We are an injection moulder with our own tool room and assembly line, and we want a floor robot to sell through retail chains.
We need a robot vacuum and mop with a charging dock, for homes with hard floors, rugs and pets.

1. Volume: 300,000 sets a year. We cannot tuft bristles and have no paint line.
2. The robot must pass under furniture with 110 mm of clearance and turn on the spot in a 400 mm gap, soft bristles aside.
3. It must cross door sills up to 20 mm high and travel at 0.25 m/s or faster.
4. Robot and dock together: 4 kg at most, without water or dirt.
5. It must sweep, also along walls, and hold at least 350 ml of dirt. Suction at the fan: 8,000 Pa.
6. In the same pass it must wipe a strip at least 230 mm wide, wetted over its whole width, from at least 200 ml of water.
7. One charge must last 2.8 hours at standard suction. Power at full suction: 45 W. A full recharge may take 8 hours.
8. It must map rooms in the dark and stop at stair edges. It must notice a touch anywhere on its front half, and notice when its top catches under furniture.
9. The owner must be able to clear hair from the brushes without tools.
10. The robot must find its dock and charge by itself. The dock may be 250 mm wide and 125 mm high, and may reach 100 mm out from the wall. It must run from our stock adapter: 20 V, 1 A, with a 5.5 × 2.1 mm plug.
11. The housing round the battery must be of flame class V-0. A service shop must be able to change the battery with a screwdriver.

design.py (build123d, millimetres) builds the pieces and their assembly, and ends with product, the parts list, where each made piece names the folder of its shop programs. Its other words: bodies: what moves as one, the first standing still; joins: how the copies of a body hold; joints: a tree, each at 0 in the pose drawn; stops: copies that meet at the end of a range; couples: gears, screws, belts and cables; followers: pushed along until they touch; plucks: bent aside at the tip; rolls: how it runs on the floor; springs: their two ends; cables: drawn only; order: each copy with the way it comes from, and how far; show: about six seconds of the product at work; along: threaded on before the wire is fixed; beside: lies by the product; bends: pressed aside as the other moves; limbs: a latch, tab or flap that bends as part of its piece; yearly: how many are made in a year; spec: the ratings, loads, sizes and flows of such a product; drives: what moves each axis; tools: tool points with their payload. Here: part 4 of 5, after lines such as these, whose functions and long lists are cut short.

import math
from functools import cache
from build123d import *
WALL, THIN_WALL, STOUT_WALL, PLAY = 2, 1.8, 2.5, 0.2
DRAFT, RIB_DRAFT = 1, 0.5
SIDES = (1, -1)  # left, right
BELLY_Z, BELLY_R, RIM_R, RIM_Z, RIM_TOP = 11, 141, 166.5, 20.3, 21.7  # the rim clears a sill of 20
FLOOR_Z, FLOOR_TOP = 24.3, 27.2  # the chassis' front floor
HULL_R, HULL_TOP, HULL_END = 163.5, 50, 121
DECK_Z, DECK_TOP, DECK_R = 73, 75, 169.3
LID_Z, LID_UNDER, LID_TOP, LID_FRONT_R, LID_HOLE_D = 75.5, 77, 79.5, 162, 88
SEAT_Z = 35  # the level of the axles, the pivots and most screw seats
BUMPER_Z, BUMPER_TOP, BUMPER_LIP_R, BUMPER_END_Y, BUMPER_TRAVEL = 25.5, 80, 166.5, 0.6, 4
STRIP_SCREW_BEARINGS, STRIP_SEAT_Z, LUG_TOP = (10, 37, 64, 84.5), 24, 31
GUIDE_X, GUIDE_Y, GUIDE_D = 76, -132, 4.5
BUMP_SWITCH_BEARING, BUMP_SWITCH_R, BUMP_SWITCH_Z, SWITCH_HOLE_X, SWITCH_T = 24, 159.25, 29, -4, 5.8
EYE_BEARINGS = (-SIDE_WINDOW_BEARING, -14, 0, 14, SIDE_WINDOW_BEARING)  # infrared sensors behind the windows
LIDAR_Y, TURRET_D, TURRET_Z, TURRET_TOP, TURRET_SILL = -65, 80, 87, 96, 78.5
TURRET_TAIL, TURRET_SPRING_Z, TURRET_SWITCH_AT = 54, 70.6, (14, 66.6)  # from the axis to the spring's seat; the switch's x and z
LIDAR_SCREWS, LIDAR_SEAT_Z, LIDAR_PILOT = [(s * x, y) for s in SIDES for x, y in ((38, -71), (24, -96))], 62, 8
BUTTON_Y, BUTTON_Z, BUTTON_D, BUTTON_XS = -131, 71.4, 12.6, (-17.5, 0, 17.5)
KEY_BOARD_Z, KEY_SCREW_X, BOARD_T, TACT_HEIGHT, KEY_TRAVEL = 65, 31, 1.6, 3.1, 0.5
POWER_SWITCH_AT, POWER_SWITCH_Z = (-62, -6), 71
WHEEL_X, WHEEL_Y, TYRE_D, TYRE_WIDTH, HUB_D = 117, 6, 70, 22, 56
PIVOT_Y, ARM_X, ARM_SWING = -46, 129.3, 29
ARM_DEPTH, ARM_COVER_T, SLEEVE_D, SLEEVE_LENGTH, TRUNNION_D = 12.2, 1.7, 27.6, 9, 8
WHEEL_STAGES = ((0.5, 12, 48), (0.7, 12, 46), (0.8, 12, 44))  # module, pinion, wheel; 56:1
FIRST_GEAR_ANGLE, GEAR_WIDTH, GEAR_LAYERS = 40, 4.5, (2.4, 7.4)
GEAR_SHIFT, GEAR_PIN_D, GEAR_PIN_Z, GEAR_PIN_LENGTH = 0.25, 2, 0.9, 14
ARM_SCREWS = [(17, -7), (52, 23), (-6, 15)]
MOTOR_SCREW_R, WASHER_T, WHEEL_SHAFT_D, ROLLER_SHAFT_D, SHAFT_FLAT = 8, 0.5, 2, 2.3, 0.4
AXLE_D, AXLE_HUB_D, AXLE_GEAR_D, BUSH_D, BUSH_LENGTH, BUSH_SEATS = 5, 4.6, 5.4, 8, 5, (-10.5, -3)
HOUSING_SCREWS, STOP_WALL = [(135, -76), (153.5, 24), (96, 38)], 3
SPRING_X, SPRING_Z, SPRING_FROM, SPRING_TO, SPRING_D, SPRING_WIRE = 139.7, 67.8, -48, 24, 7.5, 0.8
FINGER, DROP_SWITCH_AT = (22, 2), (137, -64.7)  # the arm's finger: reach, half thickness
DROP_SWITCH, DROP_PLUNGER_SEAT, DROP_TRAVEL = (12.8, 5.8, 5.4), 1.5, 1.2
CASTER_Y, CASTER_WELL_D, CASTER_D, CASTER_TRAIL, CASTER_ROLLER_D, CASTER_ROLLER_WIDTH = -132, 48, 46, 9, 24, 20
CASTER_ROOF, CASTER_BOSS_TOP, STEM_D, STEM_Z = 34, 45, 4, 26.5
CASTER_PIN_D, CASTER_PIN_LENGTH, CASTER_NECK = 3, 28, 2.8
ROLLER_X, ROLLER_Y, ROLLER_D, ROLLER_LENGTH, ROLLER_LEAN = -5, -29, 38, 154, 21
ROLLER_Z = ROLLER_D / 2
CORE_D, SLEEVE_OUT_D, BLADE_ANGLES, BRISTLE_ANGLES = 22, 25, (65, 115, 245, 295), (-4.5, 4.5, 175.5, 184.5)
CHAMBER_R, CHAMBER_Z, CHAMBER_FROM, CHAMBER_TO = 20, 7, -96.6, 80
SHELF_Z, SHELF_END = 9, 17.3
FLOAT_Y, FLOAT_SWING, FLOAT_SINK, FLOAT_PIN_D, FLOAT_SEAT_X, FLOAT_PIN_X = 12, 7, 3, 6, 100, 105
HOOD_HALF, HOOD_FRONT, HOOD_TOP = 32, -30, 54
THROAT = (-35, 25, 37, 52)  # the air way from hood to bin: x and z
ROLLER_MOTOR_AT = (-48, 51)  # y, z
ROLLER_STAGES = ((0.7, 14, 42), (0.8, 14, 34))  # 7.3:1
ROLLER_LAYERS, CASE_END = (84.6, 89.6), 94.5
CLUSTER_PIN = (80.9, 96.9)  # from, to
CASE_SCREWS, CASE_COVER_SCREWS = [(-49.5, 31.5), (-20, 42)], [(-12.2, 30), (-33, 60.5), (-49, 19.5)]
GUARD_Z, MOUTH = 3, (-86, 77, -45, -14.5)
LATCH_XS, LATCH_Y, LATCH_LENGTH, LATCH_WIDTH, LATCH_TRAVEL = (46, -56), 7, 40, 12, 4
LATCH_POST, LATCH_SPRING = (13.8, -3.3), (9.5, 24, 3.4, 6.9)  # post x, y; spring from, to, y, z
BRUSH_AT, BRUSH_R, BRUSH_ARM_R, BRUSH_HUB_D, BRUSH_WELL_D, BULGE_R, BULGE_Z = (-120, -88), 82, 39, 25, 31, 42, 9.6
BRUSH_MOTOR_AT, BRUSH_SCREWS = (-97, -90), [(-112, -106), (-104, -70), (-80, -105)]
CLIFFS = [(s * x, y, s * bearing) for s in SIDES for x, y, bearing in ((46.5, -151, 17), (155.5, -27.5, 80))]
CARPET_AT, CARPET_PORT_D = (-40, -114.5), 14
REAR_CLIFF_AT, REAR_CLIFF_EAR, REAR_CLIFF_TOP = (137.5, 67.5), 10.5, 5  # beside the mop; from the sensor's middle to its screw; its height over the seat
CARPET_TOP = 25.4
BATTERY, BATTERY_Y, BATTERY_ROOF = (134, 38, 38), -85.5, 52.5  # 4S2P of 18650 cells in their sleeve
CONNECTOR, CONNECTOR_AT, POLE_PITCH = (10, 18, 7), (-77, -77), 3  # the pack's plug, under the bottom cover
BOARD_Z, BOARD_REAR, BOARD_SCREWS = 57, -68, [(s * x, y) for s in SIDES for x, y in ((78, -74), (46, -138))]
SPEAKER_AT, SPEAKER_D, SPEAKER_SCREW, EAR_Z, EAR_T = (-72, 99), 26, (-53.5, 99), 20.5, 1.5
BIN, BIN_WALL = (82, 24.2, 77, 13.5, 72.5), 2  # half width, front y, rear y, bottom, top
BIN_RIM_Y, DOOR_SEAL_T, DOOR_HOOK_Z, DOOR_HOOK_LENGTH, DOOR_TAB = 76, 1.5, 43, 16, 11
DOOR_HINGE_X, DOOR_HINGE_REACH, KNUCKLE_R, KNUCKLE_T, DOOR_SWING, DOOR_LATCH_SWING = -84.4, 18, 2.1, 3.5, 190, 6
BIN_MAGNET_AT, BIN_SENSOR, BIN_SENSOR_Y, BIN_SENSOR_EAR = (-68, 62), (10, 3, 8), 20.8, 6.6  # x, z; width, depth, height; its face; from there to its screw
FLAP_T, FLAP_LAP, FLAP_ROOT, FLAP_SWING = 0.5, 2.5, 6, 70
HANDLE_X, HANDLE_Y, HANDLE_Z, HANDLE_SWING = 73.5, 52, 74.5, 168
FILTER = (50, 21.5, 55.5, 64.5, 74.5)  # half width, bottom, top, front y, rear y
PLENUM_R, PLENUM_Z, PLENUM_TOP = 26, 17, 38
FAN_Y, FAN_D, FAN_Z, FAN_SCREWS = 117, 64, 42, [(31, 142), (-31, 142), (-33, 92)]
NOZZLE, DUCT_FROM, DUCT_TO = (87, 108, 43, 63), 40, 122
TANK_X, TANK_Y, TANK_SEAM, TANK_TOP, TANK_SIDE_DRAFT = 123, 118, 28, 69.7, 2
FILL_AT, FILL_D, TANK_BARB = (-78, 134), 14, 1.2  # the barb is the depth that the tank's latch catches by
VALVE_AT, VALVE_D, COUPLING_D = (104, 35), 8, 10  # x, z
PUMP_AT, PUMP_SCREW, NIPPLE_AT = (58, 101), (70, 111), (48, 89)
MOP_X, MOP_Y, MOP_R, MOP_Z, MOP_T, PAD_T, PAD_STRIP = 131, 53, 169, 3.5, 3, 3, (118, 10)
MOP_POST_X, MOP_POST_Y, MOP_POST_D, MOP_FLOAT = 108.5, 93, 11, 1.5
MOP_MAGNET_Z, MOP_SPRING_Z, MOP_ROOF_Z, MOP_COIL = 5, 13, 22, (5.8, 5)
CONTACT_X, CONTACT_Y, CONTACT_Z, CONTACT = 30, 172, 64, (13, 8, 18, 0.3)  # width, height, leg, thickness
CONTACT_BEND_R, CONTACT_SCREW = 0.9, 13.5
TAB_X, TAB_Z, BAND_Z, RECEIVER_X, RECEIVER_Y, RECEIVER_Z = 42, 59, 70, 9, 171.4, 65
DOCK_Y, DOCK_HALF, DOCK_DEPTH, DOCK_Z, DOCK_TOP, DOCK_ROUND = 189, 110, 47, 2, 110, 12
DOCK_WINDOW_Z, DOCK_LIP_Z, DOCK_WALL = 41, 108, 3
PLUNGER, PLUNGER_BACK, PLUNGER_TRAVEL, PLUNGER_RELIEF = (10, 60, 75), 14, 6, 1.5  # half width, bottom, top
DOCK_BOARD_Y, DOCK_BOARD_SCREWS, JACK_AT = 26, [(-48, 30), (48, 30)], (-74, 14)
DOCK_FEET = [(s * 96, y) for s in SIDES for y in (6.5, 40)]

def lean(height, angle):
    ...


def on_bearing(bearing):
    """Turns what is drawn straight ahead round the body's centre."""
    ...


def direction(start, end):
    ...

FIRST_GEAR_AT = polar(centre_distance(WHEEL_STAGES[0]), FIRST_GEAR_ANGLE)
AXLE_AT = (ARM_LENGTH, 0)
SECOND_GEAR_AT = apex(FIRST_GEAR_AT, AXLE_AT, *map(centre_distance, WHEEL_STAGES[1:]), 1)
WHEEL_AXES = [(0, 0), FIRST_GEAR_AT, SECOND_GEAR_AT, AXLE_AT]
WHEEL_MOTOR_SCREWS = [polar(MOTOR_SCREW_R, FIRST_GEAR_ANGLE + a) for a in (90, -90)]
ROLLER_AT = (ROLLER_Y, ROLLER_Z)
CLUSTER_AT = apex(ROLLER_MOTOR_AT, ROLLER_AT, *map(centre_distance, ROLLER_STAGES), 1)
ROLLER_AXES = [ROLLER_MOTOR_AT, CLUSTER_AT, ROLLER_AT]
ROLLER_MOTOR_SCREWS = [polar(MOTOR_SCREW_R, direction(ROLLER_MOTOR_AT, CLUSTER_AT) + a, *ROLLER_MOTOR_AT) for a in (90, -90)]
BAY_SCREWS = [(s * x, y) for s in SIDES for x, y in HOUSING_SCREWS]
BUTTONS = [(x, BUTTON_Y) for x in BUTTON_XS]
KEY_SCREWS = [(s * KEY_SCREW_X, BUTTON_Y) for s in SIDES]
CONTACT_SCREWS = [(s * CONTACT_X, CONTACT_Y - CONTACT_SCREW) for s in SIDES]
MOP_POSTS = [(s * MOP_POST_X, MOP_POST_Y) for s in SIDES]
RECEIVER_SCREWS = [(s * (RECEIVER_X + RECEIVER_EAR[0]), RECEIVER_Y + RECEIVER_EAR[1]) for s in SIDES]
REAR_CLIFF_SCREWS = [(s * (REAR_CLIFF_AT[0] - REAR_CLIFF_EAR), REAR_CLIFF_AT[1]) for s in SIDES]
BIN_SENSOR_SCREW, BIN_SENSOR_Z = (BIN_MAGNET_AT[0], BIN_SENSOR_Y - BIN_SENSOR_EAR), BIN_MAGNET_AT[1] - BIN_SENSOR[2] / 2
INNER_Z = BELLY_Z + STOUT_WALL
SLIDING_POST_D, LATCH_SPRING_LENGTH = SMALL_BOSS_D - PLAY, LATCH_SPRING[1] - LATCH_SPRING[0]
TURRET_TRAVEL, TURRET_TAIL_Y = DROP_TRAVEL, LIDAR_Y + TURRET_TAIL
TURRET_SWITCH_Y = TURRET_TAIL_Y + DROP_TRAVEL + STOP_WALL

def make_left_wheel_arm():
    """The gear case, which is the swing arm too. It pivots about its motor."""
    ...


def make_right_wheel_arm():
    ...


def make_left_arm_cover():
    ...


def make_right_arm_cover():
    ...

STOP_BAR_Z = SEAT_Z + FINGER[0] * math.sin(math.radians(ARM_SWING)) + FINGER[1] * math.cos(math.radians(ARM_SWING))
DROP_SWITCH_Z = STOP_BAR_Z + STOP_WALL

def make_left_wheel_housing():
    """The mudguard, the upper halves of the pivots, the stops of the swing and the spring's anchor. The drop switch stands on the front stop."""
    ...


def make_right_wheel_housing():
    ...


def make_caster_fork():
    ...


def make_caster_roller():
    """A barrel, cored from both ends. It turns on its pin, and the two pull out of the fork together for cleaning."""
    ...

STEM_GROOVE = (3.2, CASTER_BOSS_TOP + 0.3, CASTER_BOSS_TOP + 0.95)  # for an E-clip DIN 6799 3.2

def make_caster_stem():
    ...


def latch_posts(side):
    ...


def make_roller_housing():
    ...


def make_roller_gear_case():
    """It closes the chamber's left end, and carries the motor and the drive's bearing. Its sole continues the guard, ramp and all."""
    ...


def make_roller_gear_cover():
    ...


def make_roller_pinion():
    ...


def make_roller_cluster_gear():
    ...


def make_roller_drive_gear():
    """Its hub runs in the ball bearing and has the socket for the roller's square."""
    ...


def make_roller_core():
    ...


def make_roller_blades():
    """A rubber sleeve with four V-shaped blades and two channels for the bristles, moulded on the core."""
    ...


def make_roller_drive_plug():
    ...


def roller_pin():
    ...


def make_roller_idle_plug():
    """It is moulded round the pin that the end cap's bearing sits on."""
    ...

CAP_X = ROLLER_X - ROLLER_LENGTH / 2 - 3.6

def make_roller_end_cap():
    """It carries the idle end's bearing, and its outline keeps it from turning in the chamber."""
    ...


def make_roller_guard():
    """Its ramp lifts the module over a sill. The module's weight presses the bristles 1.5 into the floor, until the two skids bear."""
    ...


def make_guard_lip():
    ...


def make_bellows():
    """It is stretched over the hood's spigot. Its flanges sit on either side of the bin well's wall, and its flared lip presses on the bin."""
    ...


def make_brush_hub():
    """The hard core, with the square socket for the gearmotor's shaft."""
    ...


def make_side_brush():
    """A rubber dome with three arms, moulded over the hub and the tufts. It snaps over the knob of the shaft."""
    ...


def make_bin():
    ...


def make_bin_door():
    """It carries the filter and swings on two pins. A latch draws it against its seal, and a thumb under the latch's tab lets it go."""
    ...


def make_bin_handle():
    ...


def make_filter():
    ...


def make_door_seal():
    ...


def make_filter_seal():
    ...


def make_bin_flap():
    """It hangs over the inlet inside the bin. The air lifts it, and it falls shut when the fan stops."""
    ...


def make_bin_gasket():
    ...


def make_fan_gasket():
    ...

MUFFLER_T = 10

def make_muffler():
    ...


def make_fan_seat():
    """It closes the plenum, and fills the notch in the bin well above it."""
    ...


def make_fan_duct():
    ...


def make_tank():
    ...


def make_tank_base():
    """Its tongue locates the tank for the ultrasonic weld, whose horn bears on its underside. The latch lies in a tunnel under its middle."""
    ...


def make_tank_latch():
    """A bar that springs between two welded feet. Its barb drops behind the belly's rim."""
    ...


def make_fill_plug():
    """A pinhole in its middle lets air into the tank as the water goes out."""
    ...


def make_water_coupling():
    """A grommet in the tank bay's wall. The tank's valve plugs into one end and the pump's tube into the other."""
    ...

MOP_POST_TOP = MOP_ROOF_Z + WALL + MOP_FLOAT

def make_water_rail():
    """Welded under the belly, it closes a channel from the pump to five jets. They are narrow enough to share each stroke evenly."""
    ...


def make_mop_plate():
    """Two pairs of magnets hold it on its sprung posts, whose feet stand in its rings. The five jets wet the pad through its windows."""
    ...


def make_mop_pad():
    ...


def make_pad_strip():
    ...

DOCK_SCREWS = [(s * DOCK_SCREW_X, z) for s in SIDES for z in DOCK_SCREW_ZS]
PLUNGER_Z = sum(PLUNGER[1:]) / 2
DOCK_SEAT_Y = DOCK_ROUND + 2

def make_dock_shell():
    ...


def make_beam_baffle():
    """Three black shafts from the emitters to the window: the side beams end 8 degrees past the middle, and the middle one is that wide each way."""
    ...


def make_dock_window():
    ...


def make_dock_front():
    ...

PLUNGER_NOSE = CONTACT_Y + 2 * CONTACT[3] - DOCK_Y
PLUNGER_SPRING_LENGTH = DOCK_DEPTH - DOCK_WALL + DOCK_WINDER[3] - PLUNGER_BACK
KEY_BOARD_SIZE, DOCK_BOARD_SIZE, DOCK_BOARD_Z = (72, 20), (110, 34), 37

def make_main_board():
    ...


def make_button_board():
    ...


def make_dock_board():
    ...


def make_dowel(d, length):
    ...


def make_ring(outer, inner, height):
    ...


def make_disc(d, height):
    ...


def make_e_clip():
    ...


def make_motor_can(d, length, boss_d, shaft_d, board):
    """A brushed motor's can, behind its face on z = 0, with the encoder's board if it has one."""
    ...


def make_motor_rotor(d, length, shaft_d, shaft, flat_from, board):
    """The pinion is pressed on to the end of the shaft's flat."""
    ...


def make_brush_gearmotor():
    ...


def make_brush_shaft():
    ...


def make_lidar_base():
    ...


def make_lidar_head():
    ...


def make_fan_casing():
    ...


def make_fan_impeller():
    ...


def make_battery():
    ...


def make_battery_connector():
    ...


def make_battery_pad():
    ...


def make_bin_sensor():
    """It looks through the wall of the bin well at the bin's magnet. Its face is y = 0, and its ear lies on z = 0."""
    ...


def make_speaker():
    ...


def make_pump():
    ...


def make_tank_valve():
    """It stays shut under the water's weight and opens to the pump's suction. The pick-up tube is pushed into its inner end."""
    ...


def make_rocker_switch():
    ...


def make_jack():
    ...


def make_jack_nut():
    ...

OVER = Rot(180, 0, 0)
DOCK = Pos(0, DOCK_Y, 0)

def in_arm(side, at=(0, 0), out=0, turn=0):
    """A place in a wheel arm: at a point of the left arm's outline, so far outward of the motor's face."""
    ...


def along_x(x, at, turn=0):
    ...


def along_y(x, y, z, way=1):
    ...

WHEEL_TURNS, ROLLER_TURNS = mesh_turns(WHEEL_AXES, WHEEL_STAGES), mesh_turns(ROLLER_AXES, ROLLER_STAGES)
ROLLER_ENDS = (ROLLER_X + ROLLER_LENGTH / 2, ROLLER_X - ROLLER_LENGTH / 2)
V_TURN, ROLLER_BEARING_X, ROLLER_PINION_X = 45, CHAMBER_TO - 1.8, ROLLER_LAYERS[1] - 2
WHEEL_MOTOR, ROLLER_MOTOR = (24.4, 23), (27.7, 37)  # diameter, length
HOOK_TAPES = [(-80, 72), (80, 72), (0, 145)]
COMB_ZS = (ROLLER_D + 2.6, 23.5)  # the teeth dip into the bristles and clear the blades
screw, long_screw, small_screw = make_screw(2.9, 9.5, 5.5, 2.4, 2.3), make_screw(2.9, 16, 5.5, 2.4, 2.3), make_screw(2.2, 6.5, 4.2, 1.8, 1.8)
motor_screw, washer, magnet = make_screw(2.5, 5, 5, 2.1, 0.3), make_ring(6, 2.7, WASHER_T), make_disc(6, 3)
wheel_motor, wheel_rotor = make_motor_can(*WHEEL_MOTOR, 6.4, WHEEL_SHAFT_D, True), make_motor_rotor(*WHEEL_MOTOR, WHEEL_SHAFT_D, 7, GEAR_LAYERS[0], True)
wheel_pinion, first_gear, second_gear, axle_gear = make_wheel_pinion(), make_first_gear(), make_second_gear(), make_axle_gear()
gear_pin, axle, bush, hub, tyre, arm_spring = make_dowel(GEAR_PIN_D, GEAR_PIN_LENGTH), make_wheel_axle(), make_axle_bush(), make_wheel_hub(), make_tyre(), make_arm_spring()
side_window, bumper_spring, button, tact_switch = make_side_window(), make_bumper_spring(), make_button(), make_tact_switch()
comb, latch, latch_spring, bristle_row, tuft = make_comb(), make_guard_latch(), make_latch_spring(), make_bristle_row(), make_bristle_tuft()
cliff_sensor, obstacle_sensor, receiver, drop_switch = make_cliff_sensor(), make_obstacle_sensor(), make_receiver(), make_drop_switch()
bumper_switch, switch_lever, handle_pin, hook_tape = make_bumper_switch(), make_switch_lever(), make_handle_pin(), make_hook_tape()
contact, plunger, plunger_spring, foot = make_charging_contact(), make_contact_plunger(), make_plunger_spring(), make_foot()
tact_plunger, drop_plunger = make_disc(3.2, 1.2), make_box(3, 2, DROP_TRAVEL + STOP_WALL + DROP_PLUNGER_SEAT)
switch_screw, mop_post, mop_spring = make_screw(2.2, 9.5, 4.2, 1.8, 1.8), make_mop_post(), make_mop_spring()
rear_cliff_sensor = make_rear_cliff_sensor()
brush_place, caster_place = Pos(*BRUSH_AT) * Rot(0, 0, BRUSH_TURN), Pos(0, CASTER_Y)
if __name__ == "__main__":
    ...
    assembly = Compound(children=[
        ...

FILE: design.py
        *[on_bearing(s * BUMP_SWITCH_BEARING) * Pos(0, 1 - HULL_R, BUMP_SWITCH_Z) * switch_lever for s in SIDES],  # Bumper switch lever

        Location() * make_left_wheel_housing(),  # Left wheel housing-1
        Location() * make_right_wheel_housing(),  # Right wheel housing-1
        *[Pos(*p, SEAT_Z + STOP_WALL) * screw for p in BAY_SCREWS],  # Housing screw
        in_arm(1) * make_left_wheel_arm(),  # Left wheel arm-1
        in_arm(-1) * make_right_wheel_arm(),  # Right wheel arm-1
        in_arm(1) * make_left_arm_cover(),  # Left arm cover-1
        in_arm(-1) * make_right_arm_cover(),  # Right arm cover-1
        *[in_arm(s, p, ARM_DEPTH + ARM_COVER_T) * small_screw for s in SIDES for p in ARM_SCREWS],  # Arm screw
        *[in_arm(s, turn=FIRST_GEAR_ANGLE + 90) * wheel_motor for s in SIDES],  # Wheel motor
        *[in_arm(s) * wheel_rotor for s in SIDES],  # Wheel motor rotor
        *[in_arm(s, p, WALL) * washer for s in SIDES for p in WHEEL_MOTOR_SCREWS],  # Wheel motor washer
        *[in_arm(s, p, WALL + WASHER_T) * motor_screw for s in SIDES for p in WHEEL_MOTOR_SCREWS],  # Wheel motor screw
        *[in_arm(s, out=GEAR_LAYERS[0]) * wheel_pinion for s in SIDES],  # Wheel pinion
        *[in_arm(s, FIRST_GEAR_AT, GEAR_LAYERS[0], WHEEL_TURNS[1]) * first_gear for s in SIDES],  # First gear
        *[in_arm(s, SECOND_GEAR_AT, GEAR_LAYERS[1] + GEAR_WIDTH, WHEEL_TURNS[2]) * OVER * second_gear for s in SIDES],  # Second gear
        *[in_arm(s, AXLE_AT, GEAR_LAYERS[0], WHEEL_TURNS[3]) * axle_gear for s in SIDES],  # Axle gear
        *[in_arm(s, p, GEAR_PIN_Z) * gear_pin for s in SIDES for p in WHEEL_AXES[1:3]],  # Gear pin
        *[in_arm(s, AXLE_AT) * axle for s in SIDES],  # Wheel axle
        *[in_arm(s, AXLE_AT, z) * bush for s in SIDES for z in BUSH_SEATS],  # Axle bush
        *[in_arm(s, AXLE_AT, WHEEL_X - ARM_X) * hub for s in SIDES],  # Wheel hub
        *[in_arm(s, AXLE_AT, WHEEL_X - ARM_X) * tyre for s in SIDES],  # Tyre
        *[along_y(s * SPRING_X, SPRING_FROM, SPRING_Z) * arm_spring for s in SIDES],  # Arm spring
        *[Pos(s * DROP_SWITCH_AT[0], DROP_SWITCH_AT[1], DROP_SWITCH_Z) * drop_switch for s in SIDES],  # Wheel drop switch
        *[Pos(s * DROP_SWITCH_AT[0], DROP_SWITCH_AT[1], STOP_BAR_Z - DROP_TRAVEL) * drop_plunger for s in SIDES],  # Wheel drop switch plunger

        caster_place * make_caster_fork(),  # Caster fork-1
        caster_place * make_caster_stem(),  # Caster stem-1
        Pos(0, CASTER_Y, STEM_GROOVE[1]) * make_e_clip(),  # Caster clip-1
        along_x(0, (CASTER_Y - CASTER_TRAIL, CASTER_ROLLER_D / 2)) * make_caster_roller(),  # Caster roller-1
        along_x(-CASTER_PIN_LENGTH / 2, (CASTER_Y - CASTER_TRAIL, CASTER_ROLLER_D / 2)) * make_dowel(CASTER_PIN_D, CASTER_PIN_LENGTH),  # Caster pin-1

        Location() * make_roller_housing(),  # Roller housing-1
        Pos(ROLLER_X, HOOD_FRONT + lean(COMB_ZS[0] - ROLLER_Z, RIB_DRAFT), COMB_ZS[0]) * Rot(-RIB_DRAFT, 0, 0) * comb,  # Comb-1
        Pos(ROLLER_X, ROLLER_Y + CHAMBER_R - lean(COMB_ZS[1] - ROLLER_Z, RIB_DRAFT), COMB_ZS[1]) * Rot(RIB_DRAFT, 0, 180) * comb,  # Comb-2
        Location() * make_roller_gear_case(),  # Roller gear case-1
        *[along_x(CHAMBER_TO + WALL, p) * screw for p in CASE_SCREWS],  # Case screw
        Location() * make_roller_gear_cover(),  # Roller gear cover-1
        *[along_x(CASE_END + WALL, p) * small_screw for p in CASE_COVER_SCREWS],  # Gear cover screw
        along_x(CHAMBER_TO, ROLLER_MOTOR_AT, direction(*ROLLER_MOTOR_SCREWS)) * make_motor_can(*ROLLER_MOTOR, 10, ROLLER_SHAFT_D, False),  # Roller motor-1
        along_x(CHAMBER_TO, ROLLER_MOTOR_AT) * make_motor_rotor(*ROLLER_MOTOR, ROLLER_SHAFT_D, 14, ROLLER_PINION_X - CHAMBER_TO, False),  # Roller motor rotor-1
        *[along_x(CHAMBER_TO + WALL, p) * washer for p in ROLLER_MOTOR_SCREWS],  # Roller motor washer
        *[along_x(CHAMBER_TO + WALL + WASHER_T, p) * motor_screw for p in ROLLER_MOTOR_SCREWS],  # Roller motor screw
        along_x(ROLLER_PINION_X, ROLLER_MOTOR_AT) * make_roller_pinion(),  # Roller pinion-1
        along_x(ROLLER_LAYERS[1] + GEAR_WIDTH, CLUSTER_AT, ROLLER_TURNS[1]) * OVER * make_roller_cluster_gear(),  # Roller cluster gear-1
        along_x(CLUSTER_PIN[0], CLUSTER_AT) * make_dowel(3, 16),  # Cluster pin-1
        along_x(ROLLER_LAYERS[0] + GEAR_WIDTH, ROLLER_AT, ROLLER_TURNS[2]) * OVER * make_roller_drive_gear(),  # Roller drive gear-1
        along_x(ROLLER_BEARING_X, ROLLER_AT) * make_ring(21, 14.9, 5),  # Drive bearing outer ring-1
        along_x(ROLLER_BEARING_X, ROLLER_AT) * make_ring(14.9, 12, 5),  # Drive bearing inner ring-1
        along_x(ROLLER_X, ROLLER_AT) * make_roller_core(),  # Roller core-1
        along_x(ROLLER_X, ROLLER_AT, V_TURN) * make_roller_blades(),  # Roller blades-1
        *[along_x(ROLLER_X, ROLLER_AT, V_TURN + a) * bristle_row for a in BRISTLE_ANGLES],  # Bristle row
        along_x(ROLLER_ENDS[0], ROLLER_AT, ROLLER_TURNS[2]) * make_roller_drive_plug(),  # Roller drive plug-1
        along_x(ROLLER_ENDS[1], ROLLER_AT) * OVER * make_roller_idle_plug(),  # Roller idle plug-1
        along_x(ROLLER_ENDS[1], ROLLER_AT) * OVER * roller_pin(),  # Roller pin-1
        along_x(CAP_X - 3, ROLLER_AT) * make_ring(7, 4.3, 3),  # Idle bearing outer ring-1
        along_x(CAP_X - 3, ROLLER_AT) * make_ring(4.3, 3, 3),  # Idle bearing inner ring-1
        Location() * make_roller_end_cap(),  # Roller end cap-1
        Location() * make_roller_guard(),  # Roller guard-1
        along_y(0, MOUTH[3], GUARD_Z - 2, -1) * make_guard_lip(),  # Guard lip-1
        *[Pos(x, LATCH_Y) * latch for x in LATCH_XS],  # Guard latch
        *[along_x(x - s * sum(LATCH_SPRING[:2]) / 2 - 7.25, (LATCH_Y + LATCH_SPRING[2], LATCH_SPRING[3])) * latch_spring for s, x in zip(SIDES, LATCH_XS)],  # Latch spring
        *[Pos(*p, SHELF_Z + WALL + PLAY) * washer for s in SIDES for p in latch_posts(s)],  # Latch washer
        *[Pos(*p, SHELF_Z + WALL + PLAY + WASHER_T) * small_screw for s in SIDES for p in latch_posts(s)],  # Latch screw
        Location() * make_bellows(),  # Bellows-1

        Location() * make_brush_gearmotor(),  # Side brush gearmotor-1
        *[Pos(*p, SEAT_Z + WALL) * screw for p in BRUSH_SCREWS],  # Gearmotor screw
        brush_place * make_brush_shaft(),  # Side brush shaft-1
        brush_place * make_brush_hub(),  # Side brush hub-1
        brush_place * make_side_brush(),  # Side brush-1
        *[brush_place * Rot(0, 0, 120 * k) * tuft for k in range(3)],  # Bristle tuft

        Location() * make_lidar_base(),  # Lidar base-1
        Pos(0, LIDAR_Y) * make_lidar_head(),  # Lidar head-1
        *[Pos(*p, LIDAR_SEAT_Z + WALL) * screw for p in LIDAR_SCREWS],  # Lidar screw

        Location() * make_bin(),  # Dust bin-1
        along_y(BIN_MAGNET_AT[0], BIN[1], BIN_MAGNET_AT[1]) * magnet,  # Bin magnet-1
        Location() * make_bin_door(),  # Bin door-1
        *[Pos(DOOR_HINGE_X, BIN_RIM_Y, DOOR_HOOK_Z) * turn * Pos(0, 0, DOOR_HINGE_REACH + KNUCKLE_T + PLAY) * handle_pin for turn in (Location(), OVER)],  # Door pin
        along_y(0, BIN[1] + BIN_WALL + FLAP_T, 0, -1) * make_bin_flap(),  # Bin flap-1
        Location() * make_filter(),  # Filter-1
        along_y(0, FILTER[4] - 1, 0, -1) * make_filter_seal(),  # Filter seal-1
        along_y(0, BIN[2], 0, -1) * make_door_seal(),  # Door seal-1
        along_y(0, BIN[2] + WALL, 28.5) * make_bin_gasket(),  # Bin gasket-1
        Location() * make_bin_handle(),  # Bin handle-1
        *[Pos(s * (HANDLE_X + 3.5 + PLAY), HANDLE_Y, HANDLE_Z) * Rot(0, s * 90, 0) * handle_pin for s in SIDES],  # Handle pin
        Location() * make_fan_seat(),  # Fan seat-1
        Pos(0, FAN_Y, PLENUM_TOP + WALL) * make_fan_gasket(),  # Fan gasket-1
        Location() * make_fan_casing(),  # Suction fan-1
        Pos(0, FAN_Y) * make_fan_impeller(),  # Suction fan impeller-1
        *[Pos(*p, FAN_Z + 2 * WALL) * long_screw for p in FAN_SCREWS],  # Fan screw
        Location() * make_fan_duct(),  # Fan duct-1
        along_x(DUCT_TO - MUFFLER_T, (sum(NOZZLE[:2]) / 2, sum(NOZZLE[2:]) / 2)) * make_muffler(),  # Muffler-1

        Location() * make_tank(),  # Water tank-1
        Location() * make_tank_base(),  # Tank base-1
        Location() * make_tank_latch(),  # Tank latch-1
        Pos(*FILL_AT) * make_fill_plug(),  # Fill plug-1
        along_y(VALVE_AT[0], TANK_Y, VALVE_AT[1], -1) * make_tank_valve(),  # Tank valve-1
        along_y(VALVE_AT[0], TANK_Y, VALVE_AT[1], -1) * make_water_coupling(),  # Water coupling-1
        Pos(*PUMP_AT, INNER_Z) * make_pump(),  # Water pump-1
        Pos(*PUMP_SCREW, EAR_Z + EAR_T) * small_screw,  # Pump screw-1
        Location() * make_water_rail(),  # Water rail-1
        *[Pos(*p) * mop_post for p in MOP_POSTS],  # Mop post
        *[Pos(*p, MOP_SPRING_Z) * mop_spring for p in MOP_POSTS],  # Mop spring
        *[Pos(*p, MOP_POST_TOP) * washer for p in MOP_POSTS],  # Mop post washer
        *[Pos(*p, MOP_POST_TOP + WASHER_T) * small_screw for p in MOP_POSTS],  # Mop post screw
        *[Pos(*p, MOP_MAGNET_Z + dz) * magnet for dz in (0, 3.1) for p in MOP_POSTS],  # Mop magnet
        Location() * make_mop_plate(),  # Mop plate-1
        *[Pos(*p, PAD_T) * hook_tape for p in HOOK_TAPES],  # Hook tape
        Location() * make_mop_pad(),  # Mop pad-1
        Pos(0, 0, MOP_Z - 2) * make_pad_strip(),  # Pad strip-1

        Pos(0, BATTERY_Y, INNER_Z) * make_battery(),  # Battery-1
        Pos(0, BATTERY_Y, INNER_Z + BATTERY[2]) * make_battery_pad(),  # Battery pad-1

        Pos(*CONNECTOR_AT, FLOOR_Z) * make_battery_connector(),  # Battery connector-1
        Pos(0, 0, BOARD_Z) * make_main_board(),  # Main board-1
        *[Pos(*p, BOARD_Z + BOARD_T) * screw for p in BOARD_SCREWS],  # Board screw
        Pos(0, BUTTON_Y, KEY_BOARD_Z) * make_button_board(),  # Button board-1
        *[Pos(*p, KEY_BOARD_Z + BOARD_T) * tact_switch for p in BUTTONS],  # Tact switch
        *[Pos(*p, KEY_BOARD_Z + BOARD_T + TACT_HEIGHT - 1.2) * tact_plunger for p in BUTTONS],  # Tact switch plunger
        *[Pos(*p, KEY_BOARD_Z) * OVER * small_screw for p in KEY_SCREWS],  # Button board screw
        Pos(*POWER_SWITCH_AT, POWER_SWITCH_Z) * make_rocker_switch(),  # Power switch-1
        *[Pos(x, y, FLOOR_Z - 0.05) * Rot(0, 0, bearing) * cliff_sensor for x, y, bearing in CLIFFS],  # Cliff sensor
        Pos(*CARPET_AT, INNER_Z + 1.4) * make_disc(10, CARPET_TOP - INNER_Z - 1.4),  # Carpet sensor-1
        *[on_bearing(b) * Pos(0, 1.1 - HULL_R, HULL_TOP) * obstacle_sensor for b in EYE_BEARINGS],  # Obstacle sensor
        *[Pos(s * RECEIVER_X, RECEIVER_Y, RECEIVER_Z) * Rot(0, 90 - 90 * s, 0) * receiver for s in SIDES],  # Docking receiver
        *[Pos(*p, RECEIVER_Z - EAR_T / 2) * OVER * small_screw for p in RECEIVER_SCREWS],  # Receiver screw
        Pos(BIN_MAGNET_AT[0], BIN_SENSOR_Y, BIN_SENSOR_Z) * make_bin_sensor(),  # Bin sensor-1
        Pos(*BIN_SENSOR_SCREW, BIN_SENSOR_Z) * OVER * small_screw,  # Bin sensor screw-1
        Pos(*SPEAKER_AT, INNER_Z) * make_speaker(),  # Speaker-1
        Pos(*SPEAKER_SCREW, EAR_Z + EAR_T) * small_screw,  # Speaker screw-1
        *[Pos(s * REAR_CLIFF_AT[0], REAR_CLIFF_AT[1], EAR_Z) * Rot(0, 0, 90 + 90 * s) * rear_cliff_sensor for s in SIDES],  # Rear cliff sensor
        *[Pos(*p, EAR_Z + EAR_T) * small_screw for p in REAR_CLIFF_SCREWS],  # Rear cliff screw
        *[Pos(s * CONTACT_X, CONTACT_Y, CONTACT_Z) * contact for s in SIDES],  # Charging contact
        *[Pos(*p, CONTACT_Z) * OVER * small_screw for p in CONTACT_SCREWS],  # Contact screw

        DOCK * make_dock_shell(),  # Dock shell-1
        DOCK * make_dock_window(),  # Dock window-1
        DOCK * make_dock_front(),  # Dock front-1
        DOCK * make_beam_baffle(),  # Beam baffle-1
        *[DOCK * along_y(x, DOCK_SEAT_Y + WALL, z) * screw for x, z in DOCK_SCREWS],  # Dock screw
        DOCK * along_y(0, DOCK_BOARD_Y + BOARD_T, DOCK_BOARD_Z, -1) * make_dock_board(),  # Dock board-1
        *[DOCK * along_y(x, DOCK_BOARD_Y, z, -1) * screw for x, z in DOCK_BOARD_SCREWS],  # Dock board screw
        *[DOCK * Pos(s * CONTACT_X) * plunger for s in SIDES],  # Contact plunger
        *[DOCK * Pos(s * CONTACT_X, PLUNGER_NOSE, CONTACT_Z) * Rot(0, 0, 180) * contact for s in SIDES],  # Dock contact
        *[DOCK * Pos(s * CONTACT_X, PLUNGER_NOSE + CONTACT_SCREW, CONTACT_Z) * OVER * small_screw for s in SIDES],  # Dock contact screw
        *[DOCK * along_y(s * CONTACT_X, PLUNGER_BACK, PLUNGER_Z) * plunger_spring for s in SIDES],  # Plunger spring
        DOCK * along_y(JACK_AT[0], DOCK_DEPTH, JACK_AT[1]) * make_jack(),  # Dock socket-1
        DOCK * along_y(JACK_AT[0], DOCK_DEPTH - DOCK_WALL, JACK_AT[1], -1) * make_jack_nut(),  # Socket nut-1
        *[DOCK * Pos(x, y, DOCK_Z + lean(abs(y - DOCK_ROUND), RIB_DRAFT)) * Rot(math.copysign(RIB_DRAFT, y - DOCK_ROUND), 0, 0) * foot for x, y in DOCK_FEET],  # Dock foot
    ])


# The product

def made(name, material, finish, **more):
    return name, {"folder": name.lower().replace(" ", "_"), "material": material, "finish": finish, **more}


def bought(name, what, finish=None, grams=None, **more):
    return name, {"bought": what, **({"finish": finish} if finish else {}), **({"grams": grams} if grams else {}), **more}


def copies(name, first, last=None):
    return [f"{name}-{k}" for k in range(first, (last or first) + 1)]


def put(names, way=None, travel=120, **more):
    """A step of the assembly: the copies come in from that way."""
    step = {"put": [names] if isinstance(names, str) else names, **more}
    return {**step, "from": way, "travel": travel} if way else step


def group(name, *steps):
    return {"group": name, "steps": list(steps)}


def hinge(name, on, at, axis, **more):
    return {"name": name, "type": "hinge", "on": on, "moves": name, "at": list(at), "axis": axis, **more}


def slide(name, on, at, axis, travel, **more):
    return {"name": name, "type": "slide", "on": on, "moves": name, "at": list(at), "axis": axis, "range": [0, travel], **more}


def motor_threads():
    return [{"male": False, "d": 2.5, "pitch": 0.45, "from": [s * MOTOR_SCREW_R, 0, 0], "to": [s * MOTOR_SCREW_R, 0, -3]} for s in SIDES]


UP, DOWN, LEFT, RIGHT, REAR, FRONT = [0, 0, 1], [0, 0, -1], [1, 0, 0], [-1, 0, 0], [0, 1, 0], [0, -1, 0]
WHITE, BLACK, DARK_WINDOW, GEAR_WHITE = "#f3f2f6 plastic", "#1d1d1f plastic", "#101113 plastic", "#ebe7da plastic"
POM = "acetal (POM)"
WHEEL_MOTOR_NAME = "brushed DC motor 12 V 5 W, 4600 rpm, 24.4 x 23, with magnetic encoder and suppression capacitors"
ROLLER_MOTOR_NAME = "brushed DC motor RS-385, 12 V 12 W, 8800 rpm, with suppression capacitors"
GEARMOTOR_NAME = "brushed DC geared motor 12 V 2 W, 50:1, 180 rpm, with suppression capacitors"
FAN_NAME = "suction fan with brushless motor 14.4 V 32 W, 41000 rpm, 8000 Pa, driver and speed signal"
LIDAR_NAME = "time-of-flight lidar module 5 V, with belt drive motor and optical encoder"
LEVER_SWITCH_NAME = "subminiature microswitch with leaf lever, 30 V 0.1 A"
DROP_SWITCH_NAME, TACT_SWITCH_NAME = "subminiature microswitch with sprung plunger, 30 V 0.1 A", "tactile switch 6 x 6 x 3.1, with snap dome"

pieces = dict([
    made("Chassis", "PC-ABS V0", BLACK), made("Bottom cover", "PC-ABS V0", BLACK), made("Top shell", "PC-ABS V0", WHITE), made("Lid", "ABS", WHITE),
    made("Left side wall", "ABS", WHITE), made("Right side wall", "ABS", WHITE), made("Turret cap", "ABS", WHITE), made("Button", "PC", WHITE),
    made("Cleaning tool", "ABS", "#55585c plastic"), made("Bumper", "ABS", WHITE), made("Bumper strip", "ABS", "#eeece6 plastic"),
    made("Front window", "PC", DARK_WINDOW), made("Side window", "PC", DARK_WINDOW),
    made("Bumper spring", "stainless spring steel 301", "stainless steel", flexible=True),
    made("Left wheel housing", "PC-ABS V0", BLACK), made("Right wheel housing", "PC-ABS V0", BLACK),
    made("Left wheel arm", "PA6-GF30", BLACK), made("Right wheel arm", "PA6-GF30", BLACK),
    made("Left arm cover", "PA6-GF30", BLACK), made("Right arm cover", "PA6-GF30", BLACK),
    made("Wheel pinion", POM, GEAR_WHITE), made("First gear", POM, GEAR_WHITE), made("Second gear", POM, GEAR_WHITE), made("Axle gear", POM, GEAR_WHITE),
    made("Wheel axle", "cold-heading steel C10C", "nickel"), made("Axle bush", "sintered bronze", "bronze"),
    made("Wheel hub", "ABS", BLACK), made("Tyre", "TPE", "#8f9094 rubber"), made("Arm spring", "stainless steel 304", "stainless steel"),
    made("Caster fork", "PA6", BLACK), made("Caster roller", "PA6", BLACK), made("Caster stem", "cold-heading steel C10C", "nickel"),
    made("Roller housing", "ABS", BLACK), made("Comb", "ABS", BLACK), made("Roller gear case", "ABS", BLACK), made("Roller gear cover", "ABS", BLACK),
    made("Roller pinion", POM, GEAR_WHITE), made("Roller cluster gear", POM, GEAR_WHITE), made("Roller drive gear", POM, GEAR_WHITE),
    made("Roller core", "ABS", "#d9dadc plastic"), made("Roller blades", "TPU", "#1f62d6 rubber"),
    made("Roller drive plug", "ABS", BLACK), made("Roller idle plug", "ABS", BLACK), made("Roller end cap", POM, BLACK),
    made("Roller guard", "ABS", "#2b2b2e plastic"), made("Guard lip", "rubber NBR", "black rubber"), made("Guard latch", POM, "#1f62d6 plastic"),
    made("Latch spring", "stainless steel 304", "stainless steel"), made("Bellows", "silicone", "black rubber"),
    made("Side brush hub", "PA6", BLACK), made("Side brush", "TPU", "black rubber"),
    made("Dust bin", "PC", "clear"), made("Bin door", "ABS", WHITE), made("Bin handle", "ABS", WHITE),
    made("Handle pin", "stainless steel 304", "stainless steel"), made("Door seal", "foam", "black foam"), made("Bin gasket", "foam", "black foam"),
    made("Fan seat", "ABS", BLACK), made("Fan gasket", "foam", "black foam"), made("Fan duct", "ABS", BLACK), made("Muffler", "foam", "black foam"),
    made("Water tank", "ABS", "#323236 plastic"), made("Tank base", "ABS", "#323236 plastic"), made("Tank latch", "ABS", "#323236 plastic", flexible=True),
    made("Fill plug", "silicone", "#1f62d6 rubber"), made("Water coupling", "silicone", "grey rubber"),
    made("Water rail", "PC-ABS V0", BLACK), made("Mop post", "ABS", BLACK), made("Mop spring", "stainless steel 304", "stainless steel"),
    made("Turret spring", "stainless steel 304", "stainless steel", folder="latch_spring"), made("Beam baffle", "ABS", BLACK),
    made("Door pin", "stainless steel 304", "stainless steel", folder="handle_pin"), made("Bin flap", "rubber NBR", "black rubber"), made("Filter seal", "foam", "black foam"),
    made("Mop plate", "ABS", BLACK), made("Mop pad", "fabric", "#9a9aa8 fabric"), made("Pad strip", "fabric", "#dcdce0 fabric"),
    made("Battery pad", "foam", "black foam"), made("Main board", "FR4", "green"), made("Button board", "FR4", "green"), made("Dock board", "FR4", "green"),
    made("Charging contact", "phosphor bronze", "nickel"), made("Dock contact", "phosphor bronze", "nickel", folder="charging_contact"),
    made("Dock shell", "PC-ABS V0", WHITE), made("Dock front", "PC-ABS V0", WHITE), made("Dock window", "PC", DARK_WINDOW),
    made("Contact plunger", "ABS", BLACK), made("Plunger spring", "stainless steel 304", "stainless steel"),

    *(bought(f"{use} screw", "TAPPING 2.9x9.5") for use in ("Cover", "Shell", "Housing", "Case", "Gearmotor", "Lidar", "Board", "Dock", "Dock board")),
    *(bought(f"{use} screw", "TAPPING 2.2x6.5") for use in ("Deck", "Strip", "Spring", "Arm", "Gear cover", "Latch", "Button board", "Contact", "Dock contact",
                                                               "Turret", "Mop post", "Receiver", "Bin sensor", "Speaker", "Pump", "Rear cliff")),
    *(bought(f"{use} switch screw", "TAPPING 2.2x9.5") for use in ("Bumper", "Turret")),
    bought("Fan screw", "TAPPING 2.9x16"), *(bought(f"{use} motor {part}", size) for use in ("Wheel", "Roller") for part, size in (("screw", "ISO7045 M2.5x5"), ("washer", "DIN137 M2.5"))),
    *(bought(f"{use} washer", "ISO7089 M2.5") for use in ("Latch", "Turret", "Mop post")), bought("Magnet", "MAGNET 6x3"), bought("Mop magnet", "MAGNET 6x3"),
    bought("Bin magnet", "MAGNET 6x3"), bought("Caster clip", "DIN6799 3.2"), bought("Dock foot", "FOOT 10x2"),
    bought("Gear pin", "ISO2338 2x14"), bought("Caster pin", "ISO2338 3x28", "stainless steel"),
    bought("Cluster pin", "ISO2338 3x16"), bought("Roller pin", "ISO2338 3x10"),
    bought("Drive bearing outer ring", "BEARING 6801"), bought("Drive bearing inner ring", "BEARING 6801"),
    bought("Idle bearing outer ring", "BEARING 683"), bought("Idle bearing inner ring", "BEARING 683"),
    bought("Power switch", "SWITCH rocker", "red plastic"), bought("Dock socket", "JACK 5.5x2.1"), bought("Socket nut", "ISO4035 M8x1"),
    bought("Wheel motor", WHEEL_MOTOR_NAME, "zinc steel", 32, threads=motor_threads()), bought("Wheel motor rotor", WHEEL_MOTOR_NAME, "steel", 16),
    bought("Roller motor", ROLLER_MOTOR_NAME, "zinc steel", 50, threads=motor_threads()), bought("Roller motor rotor", ROLLER_MOTOR_NAME, "steel", 26),
    bought("Side brush gearmotor", GEARMOTOR_NAME, "#77797d plastic", 48), bought("Side brush shaft", GEARMOTOR_NAME, GEAR_WHITE, 2),
    bought("Suction fan", FAN_NAME, "#dcdcd6 plastic", 115), bought("Suction fan impeller", FAN_NAME, BLACK, 45),
    bought("Lidar base", LIDAR_NAME, BLACK, 80), bought("Lidar head", LIDAR_NAME, DARK_WINDOW, 40),
    bought("Battery", "lithium-ion battery pack 14.8 V 5.2 Ah, 4S2P 18650, with protection board and thermistor", "#2f74c9 plastic", 400),
    bought("Battery connector", "wire-to-wire connector with latch, 3 poles, 10 A", GEAR_WHITE, 1.5),
    bought("Water pump", "diaphragm pump 5 V 1 W, 80 ml/min, with suppression capacitor", "#c9cacc plastic", 18),
    bought("Tank valve", "spring check valve 8 mm, opens at 5 kPa", GEAR_WHITE, 1, material="ABS"),
    bought("Filter", "pleated HEPA filter 100 x 34 x 10 with mesh and foam", "white paper", 14),
    bought("Bristle row", "nylon strip brush, 6.5 high", "#85868a plastic", 1.5, material="PA6", flexible=True),
    bought("Bristle tuft", "nylon bristle bundle, 50 long", "#3b3b3e plastic", 0.3, material="PA6", flexible=True),
    bought("Hook tape", "hook-and-loop tape 20 wide, self-adhesive hook side and sew-on loop side", "black fabric", 0.5, material="fabric"),
    bought("Bumper switch", LEVER_SWITCH_NAME, BLACK, 1), bought("Bumper switch lever", LEVER_SWITCH_NAME, "stainless steel", 0.1, flexible=True),
    bought("Wheel drop switch", DROP_SWITCH_NAME, BLACK, 1), bought("Wheel drop switch plunger", DROP_SWITCH_NAME, "red plastic", 0.05),
    bought("Turret switch", DROP_SWITCH_NAME, BLACK, 1), bought("Turret switch plunger", DROP_SWITCH_NAME, "red plastic", 0.05),
    bought("Tact switch", TACT_SWITCH_NAME, BLACK, 0.2), bought("Tact switch plunger", TACT_SWITCH_NAME, BLACK, 0.02),
    bought("Rear cliff sensor", "compact infrared reflex sensor module 3.3 V, with screw ear", DARK_WINDOW, 2),
    bought("Cliff sensor", "infrared reflex sensor module 3.3 V, with socket", DARK_WINDOW, 2), bought("Carpet sensor", "ultrasonic sensor 300 kHz, 10 mm", "#2b2b2e plastic", 2),
    bought("Obstacle sensor", "infrared distance sensor module 3.3 V", DARK_WINDOW, 2), bought("Docking receiver", "infrared receiver 38 kHz", DARK_WINDOW, 0.5),
    bought("Bin sensor", "Hall switch sensor module 3.3 V, omnipolar, operates at 3 mT", BLACK, 0.5), bought("Speaker", "loudspeaker 26 mm, 8 ohm 1 W", BLACK, 8),
])

bodies, joints, joins, couples, followers, stops, springs, drives, wheel_steps = {"frame": ["Chassis-1"]}, [], [], [], [], [], [], [], []
for k, (side, hand) in enumerate(zip(SIDES, ("Left", "Right")), 1):
    name, out, inward = hand.lower(), [side, 0, 0], [-side, 0, 0]
    arm, cover, housing = f"{hand} wheel arm-1", f"{hand} arm cover-1", f"{hand} wheel housing-1"
    pins, bushes, motor_washers, motor_screws = (copies(piece, 2 * k - 1, 2 * k) for piece in ("Gear pin", "Axle bush", "Wheel motor washer", "Wheel motor screw"))
    cover_screws, latch_washers, latch_screws = copies("Arm screw", 3 * k - 2, 3 * k), copies("Latch washer", 2 * k - 1, 2 * k), copies("Latch screw", 2 * k - 1, 2 * k)
    train = [f"{piece}-{k}" for piece in ("Wheel pinion", "First gear", "Second gear", "Axle gear")]
    shafts = [f"{name} {shaft}" for shaft in ("wheel rotor", "first gear", "second gear", "wheel")]
    bodies |= {f"{name} arm": [arm, cover, f"Wheel motor-{k}", *pins, *bushes, *motor_washers, *motor_screws, *cover_screws],
               shafts[0]: [f"Wheel motor rotor-{k}", train[0]], shafts[1]: [train[1]], shafts[2]: [train[2]],
               shafts[3]: [f"Wheel axle-{k}", train[3], f"Wheel hub-{k}", f"Tyre-{k}"],
               f"{name} drop switch": [f"Wheel drop switch plunger-{k}"], f"{name} latch": [f"Guard latch-{k}", *latch_washers, *latch_screws],
               f"{name} plunger": [f"Contact plunger-{k}", f"Dock contact-{k}", f"Dock contact screw-{k}"]}
    latch_at = (LATCH_XS[k - 1], LATCH_Y + LATCH_SPRING[2], LATCH_SPRING[3])
    plunger_at = (side * CONTACT_X, DOCK_Y + PLUNGER_BACK, PLUNGER_Z)
    joints += [hinge(f"{name} arm", "frame", (side * ARM_X, PIVOT_Y, SEAT_Z), RIGHT, range=[0, ARM_SWING], lifted=True),
               *(hinge(shaft, f"{name} arm", (side * ARM_X, PIVOT_Y + u, SEAT_Z + v), LEFT) for shaft, (u, v) in zip(shafts, WHEEL_AXES)),
               slide(f"{name} drop switch", "frame", (side * DROP_SWITCH_AT[0], DROP_SWITCH_AT[1], DROP_SWITCH_Z), UP, DROP_TRAVEL),
               slide(f"{name} latch", "roller module", latch_at, inward, LATCH_TRAVEL),
               slide(f"{name} plunger", "frame", plunger_at, REAR, PLUNGER_TRAVEL)]
    joins += [*([piece, arm, "press"] for piece in pins + bushes), [train[0], f"Wheel motor rotor-{k}", "press"], [train[3], f"Wheel axle-{k}", "press"],
              [f"Wheel hub-{k}", f"Wheel axle-{k}", "press"], [f"Tyre-{k}", f"Wheel hub-{k}", "overmould"]]
    couples += [{"follows": shafts[i], "drive": shafts[i + 1], "ratio": -stage[2] / stage[1], "between": train[i:i + 2]} for i, stage in enumerate(WHEEL_STAGES)][::-1]
    followers.append({"joint": f"{name} drop switch", "between": [f"Wheel drop switch plunger-{k}", arm], "toward": -1})
    stops += [*({"joint": f"{name} arm", "at": angle, "between": [arm, housing]} for angle in (0, ARM_SWING)),
              *({"joint": f"{name} latch", "at": at, "between": [f"Guard latch-{k}", "Roller housing-1"]} for at in (0, LATCH_TRAVEL)),
              *({"joint": f"{name} plunger", "at": at, "between": [f"Contact plunger-{k}", stop]} for at, stop in ((0, "Dock window-1"), (PLUNGER_TRAVEL, "Dock shell-1")))]
    springs += [{"copy": f"Arm spring-{k}", "from": [f"{name} arm", [side * SPRING_X, SPRING_FROM, SPRING_Z]], "to": ["frame", [side * SPRING_X, SPRING_TO, SPRING_Z]]},
                {"copy": f"Latch spring-{k}", "from": [f"{name} latch", [latch_at[0] - side * LATCH_SPRING[0], *latch_at[1:]]],
                 "to": ["roller module", [latch_at[0] - side * LATCH_SPRING[1], *latch_at[1:]]]},
                {"copy": f"Plunger spring-{k}", "from": [f"{name} plunger", list(plunger_at)], "to": ["frame", [plunger_at[0], plunger_at[1] + PLUNGER_SPRING_LENGTH, PLUNGER_Z]]}]
    springs.append({"copy": f"Mop spring-{k}", "from": ["mop", [*MOP_POSTS[k - 1], MOP_SPRING_Z]], "to": ["frame", [*MOP_POSTS[k - 1], MOP_ROOF_Z]]})
    joins += [[f"Mop magnet-{k}", "Mop plate-1", "glue"], [f"Mop magnet-{k + 2}", f"Mop post-{k}", "glue"], [f"Mop magnet-{k}", f"Mop magnet-{k + 2}", "magnet"]]
    drives.append({"joint": shafts[3], "by": [f"Wheel motor-{k}", f"Wheel motor rotor-{k}"], "rated": 0.25, "peak": 0.6, "speed": 490})  # 0.3 m/s
    wheel_steps += [group(f"{name} wheel", put(f"Wheel hub-{k}"), put(f"Tyre-{k}", in_place="poured")),
                    group(f"{name} axle", put(train[3]), put(f"Wheel axle-{k}", out, 35)),
                    group(f"{name} wheel module", put(arm), put(bushes[0], inward, 20), put(bushes[1], out, 20), put([f"Wheel motor-{k}", f"Wheel motor rotor-{k}"], inward, 30),
                          put(motor_washers, out, 20), put(motor_screws, out, 20), put(train[0], out, 20), put(pins, out, 20), put(train[1], out, 20), put(f"@{name} axle", out, 40),
                          put(train[2], out, 20), put(cover, out, 20), put(cover_screws, out, 20), put(f"@{name} wheel", inward, 40))]

for k, at in enumerate(BUTTONS, 1):
    bodies[f"button {k}"] = [f"Tact switch plunger-{k}", f"Button-{k}"]
    joints.append(slide(f"button {k}", "frame", (*at, DECK_Z), DOWN, KEY_TRAVEL))
    joins += [[f"Button-{k}", f"Tact switch plunger-{k}", "rests"], [f"Tact switch-{k}", "Button board-1", "solder"]]

bodies |= {
    "bumper": ["Bumper-1", "Front window-1", *copies("Side window", 1, 2), "Bumper strip-1", *copies("Strip screw", 1, 8)],
    "caster": ["Caster fork-1", "Caster stem-1", "Caster clip-1", "Caster pin-1"], "caster roller": ["Caster roller-1"],
    "roller module": ["Roller housing-1", *copies("Comb", 1, 2), "Roller gear case-1", *copies("Case screw", 1, 2), "Roller gear cover-1", *copies("Gear cover screw", 1, 3),
                      "Roller motor-1", *copies("Roller motor washer", 1, 2), *copies("Roller motor screw", 1, 2), "Cluster pin-1", "Drive bearing outer ring-1",
                      "Idle bearing outer ring-1", "Roller end cap-1", "Roller guard-1", "Guard lip-1"],
    "roller": ["Roller core-1", "Roller blades-1", *copies("Bristle row", 1, 4), "Roller drive plug-1", "Roller idle plug-1", "Roller pin-1",
               "Idle bearing inner ring-1", "Drive bearing inner ring-1", "Roller drive gear-1"],
    "roller cluster": ["Roller cluster gear-1"], "roller rotor": ["Roller motor rotor-1", "Roller pinion-1"],
    "side brush": ["Side brush shaft-1", "Side brush hub-1", "Side brush-1", *copies("Bristle tuft", 1, 3)],
    "lidar": ["Lidar head-1"], "fan": ["Suction fan impeller-1"], "lid": ["Lid-1", *copies("Magnet", 1, 4)],
    "bin": ["Dust bin-1", "Bin magnet-1", "Bin flap-1", *copies("Handle pin", 1, 2), *copies("Door pin", 1, 2)], "bin handle": ["Bin handle-1"],
    "bin door": ["Bin door-1", "Filter-1", "Filter seal-1", "Door seal-1", "Bin gasket-1"],
    "turret": ["Turret cap-1", *copies("Turret washer", 1, 3), *copies("Turret screw", 1, 3)], "turret switch": ["Turret switch plunger-1"],
    "mop": ["Mop plate-1", "Mop pad-1", "Pad strip-1", *copies("Hook tape", 1, 3), *copies("Mop magnet", 1, 4),
            *(copy for piece in ("Mop post", "Mop post washer", "Mop post screw") for copy in copies(piece, 1, 2))],
}
joints = [
    hinge("roller module", "frame", (0, FLOAT_Y, SEAT_Z), RIGHT, range=[-FLOAT_SINK, FLOAT_SWING], lifted=True),
    *(hinge(name, "roller module", (ROLLER_LAYERS[0], *at), LEFT) for name, at in zip(("roller rotor", "roller cluster", "roller"), ROLLER_AXES)),
    *joints,
    hinge("caster", "frame", (0, CASTER_Y, CASTER_ROOF), UP), hinge("caster roller", "caster", (0, CASTER_Y - CASTER_TRAIL, CASTER_ROLLER_D / 2), LEFT),
    hinge("side brush", "frame", (*BRUSH_AT, FLOOR_TOP), UP), hinge("lidar", "frame", (0, LIDAR_Y, DECK_Z), UP), hinge("fan", "frame", (0, FAN_Y, NOZZLE[3]), UP),
    slide("bumper", "frame", (0, GUIDE_Y, STRIP_SEAT_Z), REAR, BUMPER_TRAVEL),
    slide("lid", "frame", (0, 0, LID_UNDER), UP, 130, loose=True),
    slide("bin", "frame", (0, 50, INNER_Z), UP, 100, loose=True, after={"lid": 130}),
    hinge("bin door", "bin", (DOOR_HINGE_X, BIN_RIM_Y, DOOR_HOOK_Z), UP, range=[0, DOOR_SWING], after={"lid": 130, "bin": 100, "door latch": DOOR_LATCH_SWING}),
    slide("turret", "frame", (0, LIDAR_Y, DECK_Z), REAR, TURRET_TRAVEL),
    slide("turret switch", "frame", (TURRET_SWITCH_AT[0], TURRET_SWITCH_Y, TURRET_SWITCH_AT[1]), REAR, DROP_TRAVEL),
    # The floor holds the mop in the middle of its float; the springs and its weight press it on with 3.5 N
    {**slide("mop", "frame", (0, MOP_POST_Y, BELLY_Z), UP, MOP_FLOAT, lifted=True), "range": [-MOP_FLOAT, MOP_FLOAT]},
    hinge("bin handle", "bin", (0, HANDLE_Y, HANDLE_Z), RIGHT, range=[0, HANDLE_SWING], after={"lid": 130}),
]
joins += [
    *([f"Magnet-{k}", "Lid-1" if k < 5 else "Top shell-1", "glue"] for k in range(1, 9)),
    *([pane, "Bumper-1", "glue"] for pane in ("Front window-1", *copies("Side window", 1, 2))),
    ["Water coupling-1", "Chassis-1", "press"],
    ["Water rail-1", "Chassis-1", "weld"], ["Cleaning tool-1", "Top shell-1", "rests"],
    ["Power switch-1", "Top shell-1", "press"],
    ["Caster stem-1", "Caster fork-1", "press"], ["Caster pin-1", "Caster fork-1", "snap"], ["Caster clip-1", "Caster stem-1", "snap"],
    *([piece, "Roller housing-1", "weld"] for piece in copies("Comb", 1, 2)),
    ["Cluster pin-1", "Roller gear case-1", "press"], ["Drive bearing outer ring-1", "Roller gear case-1", "press"],
    ["Drive bearing inner ring-1", "Roller drive gear-1", "press"], ["Roller pinion-1", "Roller motor rotor-1", "press"],
    ["Roller blades-1", "Roller core-1", "overmould"],
    *([piece, "Roller blades-1", "glue"] for piece in copies("Bristle row", 1, 4)),
    ["Roller drive plug-1", "Roller core-1", "weld"], ["Roller idle plug-1", "Roller core-1", "weld"], ["Roller idle plug-1", "Roller pin-1", "overmould"],
    ["Idle bearing inner ring-1", "Roller pin-1", "press"], ["Idle bearing outer ring-1", "Roller end cap-1", "press"],
    ["Roller guard-1", "Roller housing-1", "snap"], ["Guard lip-1", "Roller guard-1", "glue"],  # the guard's rear edge is held by the two latches
    ["Side brush-1", "Side brush shaft-1", "snap"], *(["Side brush-1", piece, "overmould"] for piece in ("Side brush hub-1", *copies("Bristle tuft", 1, 3))),
    ["Bin magnet-1", "Dust bin-1", "glue"], ["Bin flap-1", "Dust bin-1", "glue"], ["Filter seal-1", "Filter-1", "glue"], ["Filter seal-1", "Bin door-1", "press"],
    ["Door seal-1", "Bin door-1", "glue"], ["Bin gasket-1", "Bin door-1", "glue"],
    *([piece, "Dust bin-1", "press"] for piece in copies("Handle pin", 1, 2) + copies("Door pin", 1, 2)),
    ["Fan gasket-1", "Fan seat-1", "glue"], ["Fan duct-1", "Suction fan-1", "press"], ["Muffler-1", "Fan duct-1", "press"],
    ["Water tank-1", "Tank base-1", "weld"], ["Tank latch-1", "Tank base-1", "weld"], ["Tank latch-1", "Chassis-1", "snap"],
    ["Fill plug-1", "Water tank-1", "press"], ["Tank valve-1", "Water tank-1", "glue"],
    ["Pad strip-1", "Mop pad-1", "sew"],
    *([piece, other, how] for piece in copies("Hook tape", 1, 3) for other, how in (("Mop plate-1", "glue"), ("Mop pad-1", "sew"))),
    ["Battery pad-1", "Battery-1", "glue"], *([f"Dock foot-{k}", "Dock shell-1" if y > DOCK_ROUND else "Dock front-1", "glue"] for k, (_, y) in enumerate(DOCK_FEET, 1)),
]
couples += [
    {"follows": "roller cluster", "drive": "roller", "ratio": -ROLLER_STAGES[1][2] / ROLLER_STAGES[1][1], "between": ["Roller cluster gear-1", "Roller drive gear-1"]},
    {"follows": "roller rotor", "drive": "roller cluster", "ratio": -ROLLER_STAGES[0][2] / ROLLER_STAGES[0][1], "between": ["Roller pinion-1", "Roller cluster gear-1"]},
]
springs.append({"copy": "Turret spring-1", "from": ["turret", [0, TURRET_TAIL_Y, TURRET_SPRING_Z]], "to": ["frame", [0, TURRET_TAIL_Y + LATCH_SPRING_LENGTH, TURRET_SPRING_Z]]})
followers.append({"joint": "turret switch", "between": ["Turret switch plunger-1", "Turret cap-1"], "toward": -1})
limbs = [
    {"name": "door latch", "of": "Bin door-1", "box": [[BIN[0] - 0.1, BIN[2] - DOOR_HOOK_LENGTH - DOOR_TAB - 1, DOOR_HOOK_Z - 8], [BIN[0] + 6, BIN[2] - 1, DOOR_HOOK_Z + 8]],
     "at": [BIN[0] + 2, BIN[2] - 1, DOOR_HOOK_Z], "axis": UP, "range": [0, DOOR_LATCH_SWING]},
    {"name": "bin flap", "of": "Bin flap-1", "box": [[THROAT[0] - 5, THROAT[2] - 5, -1], [THROAT[1] + 5, THROAT[3] + FLAP_LAP, FLAP_T + 1]],
     "at": [ROLLER_X, THROAT[3] + FLAP_LAP, FLAP_T / 2], "axis": LEFT, "range": [0, FLAP_SWING]},
]
stops += [{"joint": "roller module", "at": -FLOAT_SINK, "between": ["Roller housing-1", "Chassis-1"]},
          *({"joint": "turret", "at": at, "between": ["Turret cap-1", "Top shell-1"]} for at in (0, TURRET_TRAVEL)),
          {"joint": "mop", "at": -MOP_FLOAT, "between": ["Mop post washer-1", "Chassis-1"]}, {"joint": "mop", "at": MOP_FLOAT, "between": ["Mop plate-1", "Chassis-1"]},
          {"joint": "roller module", "at": FLOAT_SWING, "between": ["Roller housing-1", "Top shell-1"]},
          {"joint": "bin door", "at": DOOR_SWING, "between": ["Bin door-1", "Dust bin-1"]},
          *({"joint": "bin handle", "at": at, "between": ["Bin handle-1", "Dust bin-1"]} for at in (0, HANDLE_SWING)),
          *({"joint": "bumper", "at": at, "between": ["Bumper strip-1", "Chassis-1"]} for at in (0, BUMPER_TRAVEL))]
drives += [
    {"joint": "roller", "by": ["Roller motor-1", "Roller motor rotor-1"], "rated": 0.05, "peak": 0.15, "speed": 7200},
    {"joint": "side brush", "by": ["Side brush gearmotor-1", "Side brush shaft-1"], "rated": 0.03, "peak": 0.1, "speed": 1080},
    {"joint": "lidar", "by": ["Lidar base-1", "Lidar head-1"], "rated": 0.003, "peak": 0.01, "speed": 1800},
    {"joint": "fan", "by": ["Suction fan-1", "Suction fan impeller-1"], "rated": 0.0058, "peak": 0.01, "speed": 246000},  # 25 W at the shaft; 107 m/s at the tips gives 8.2 kPa
]
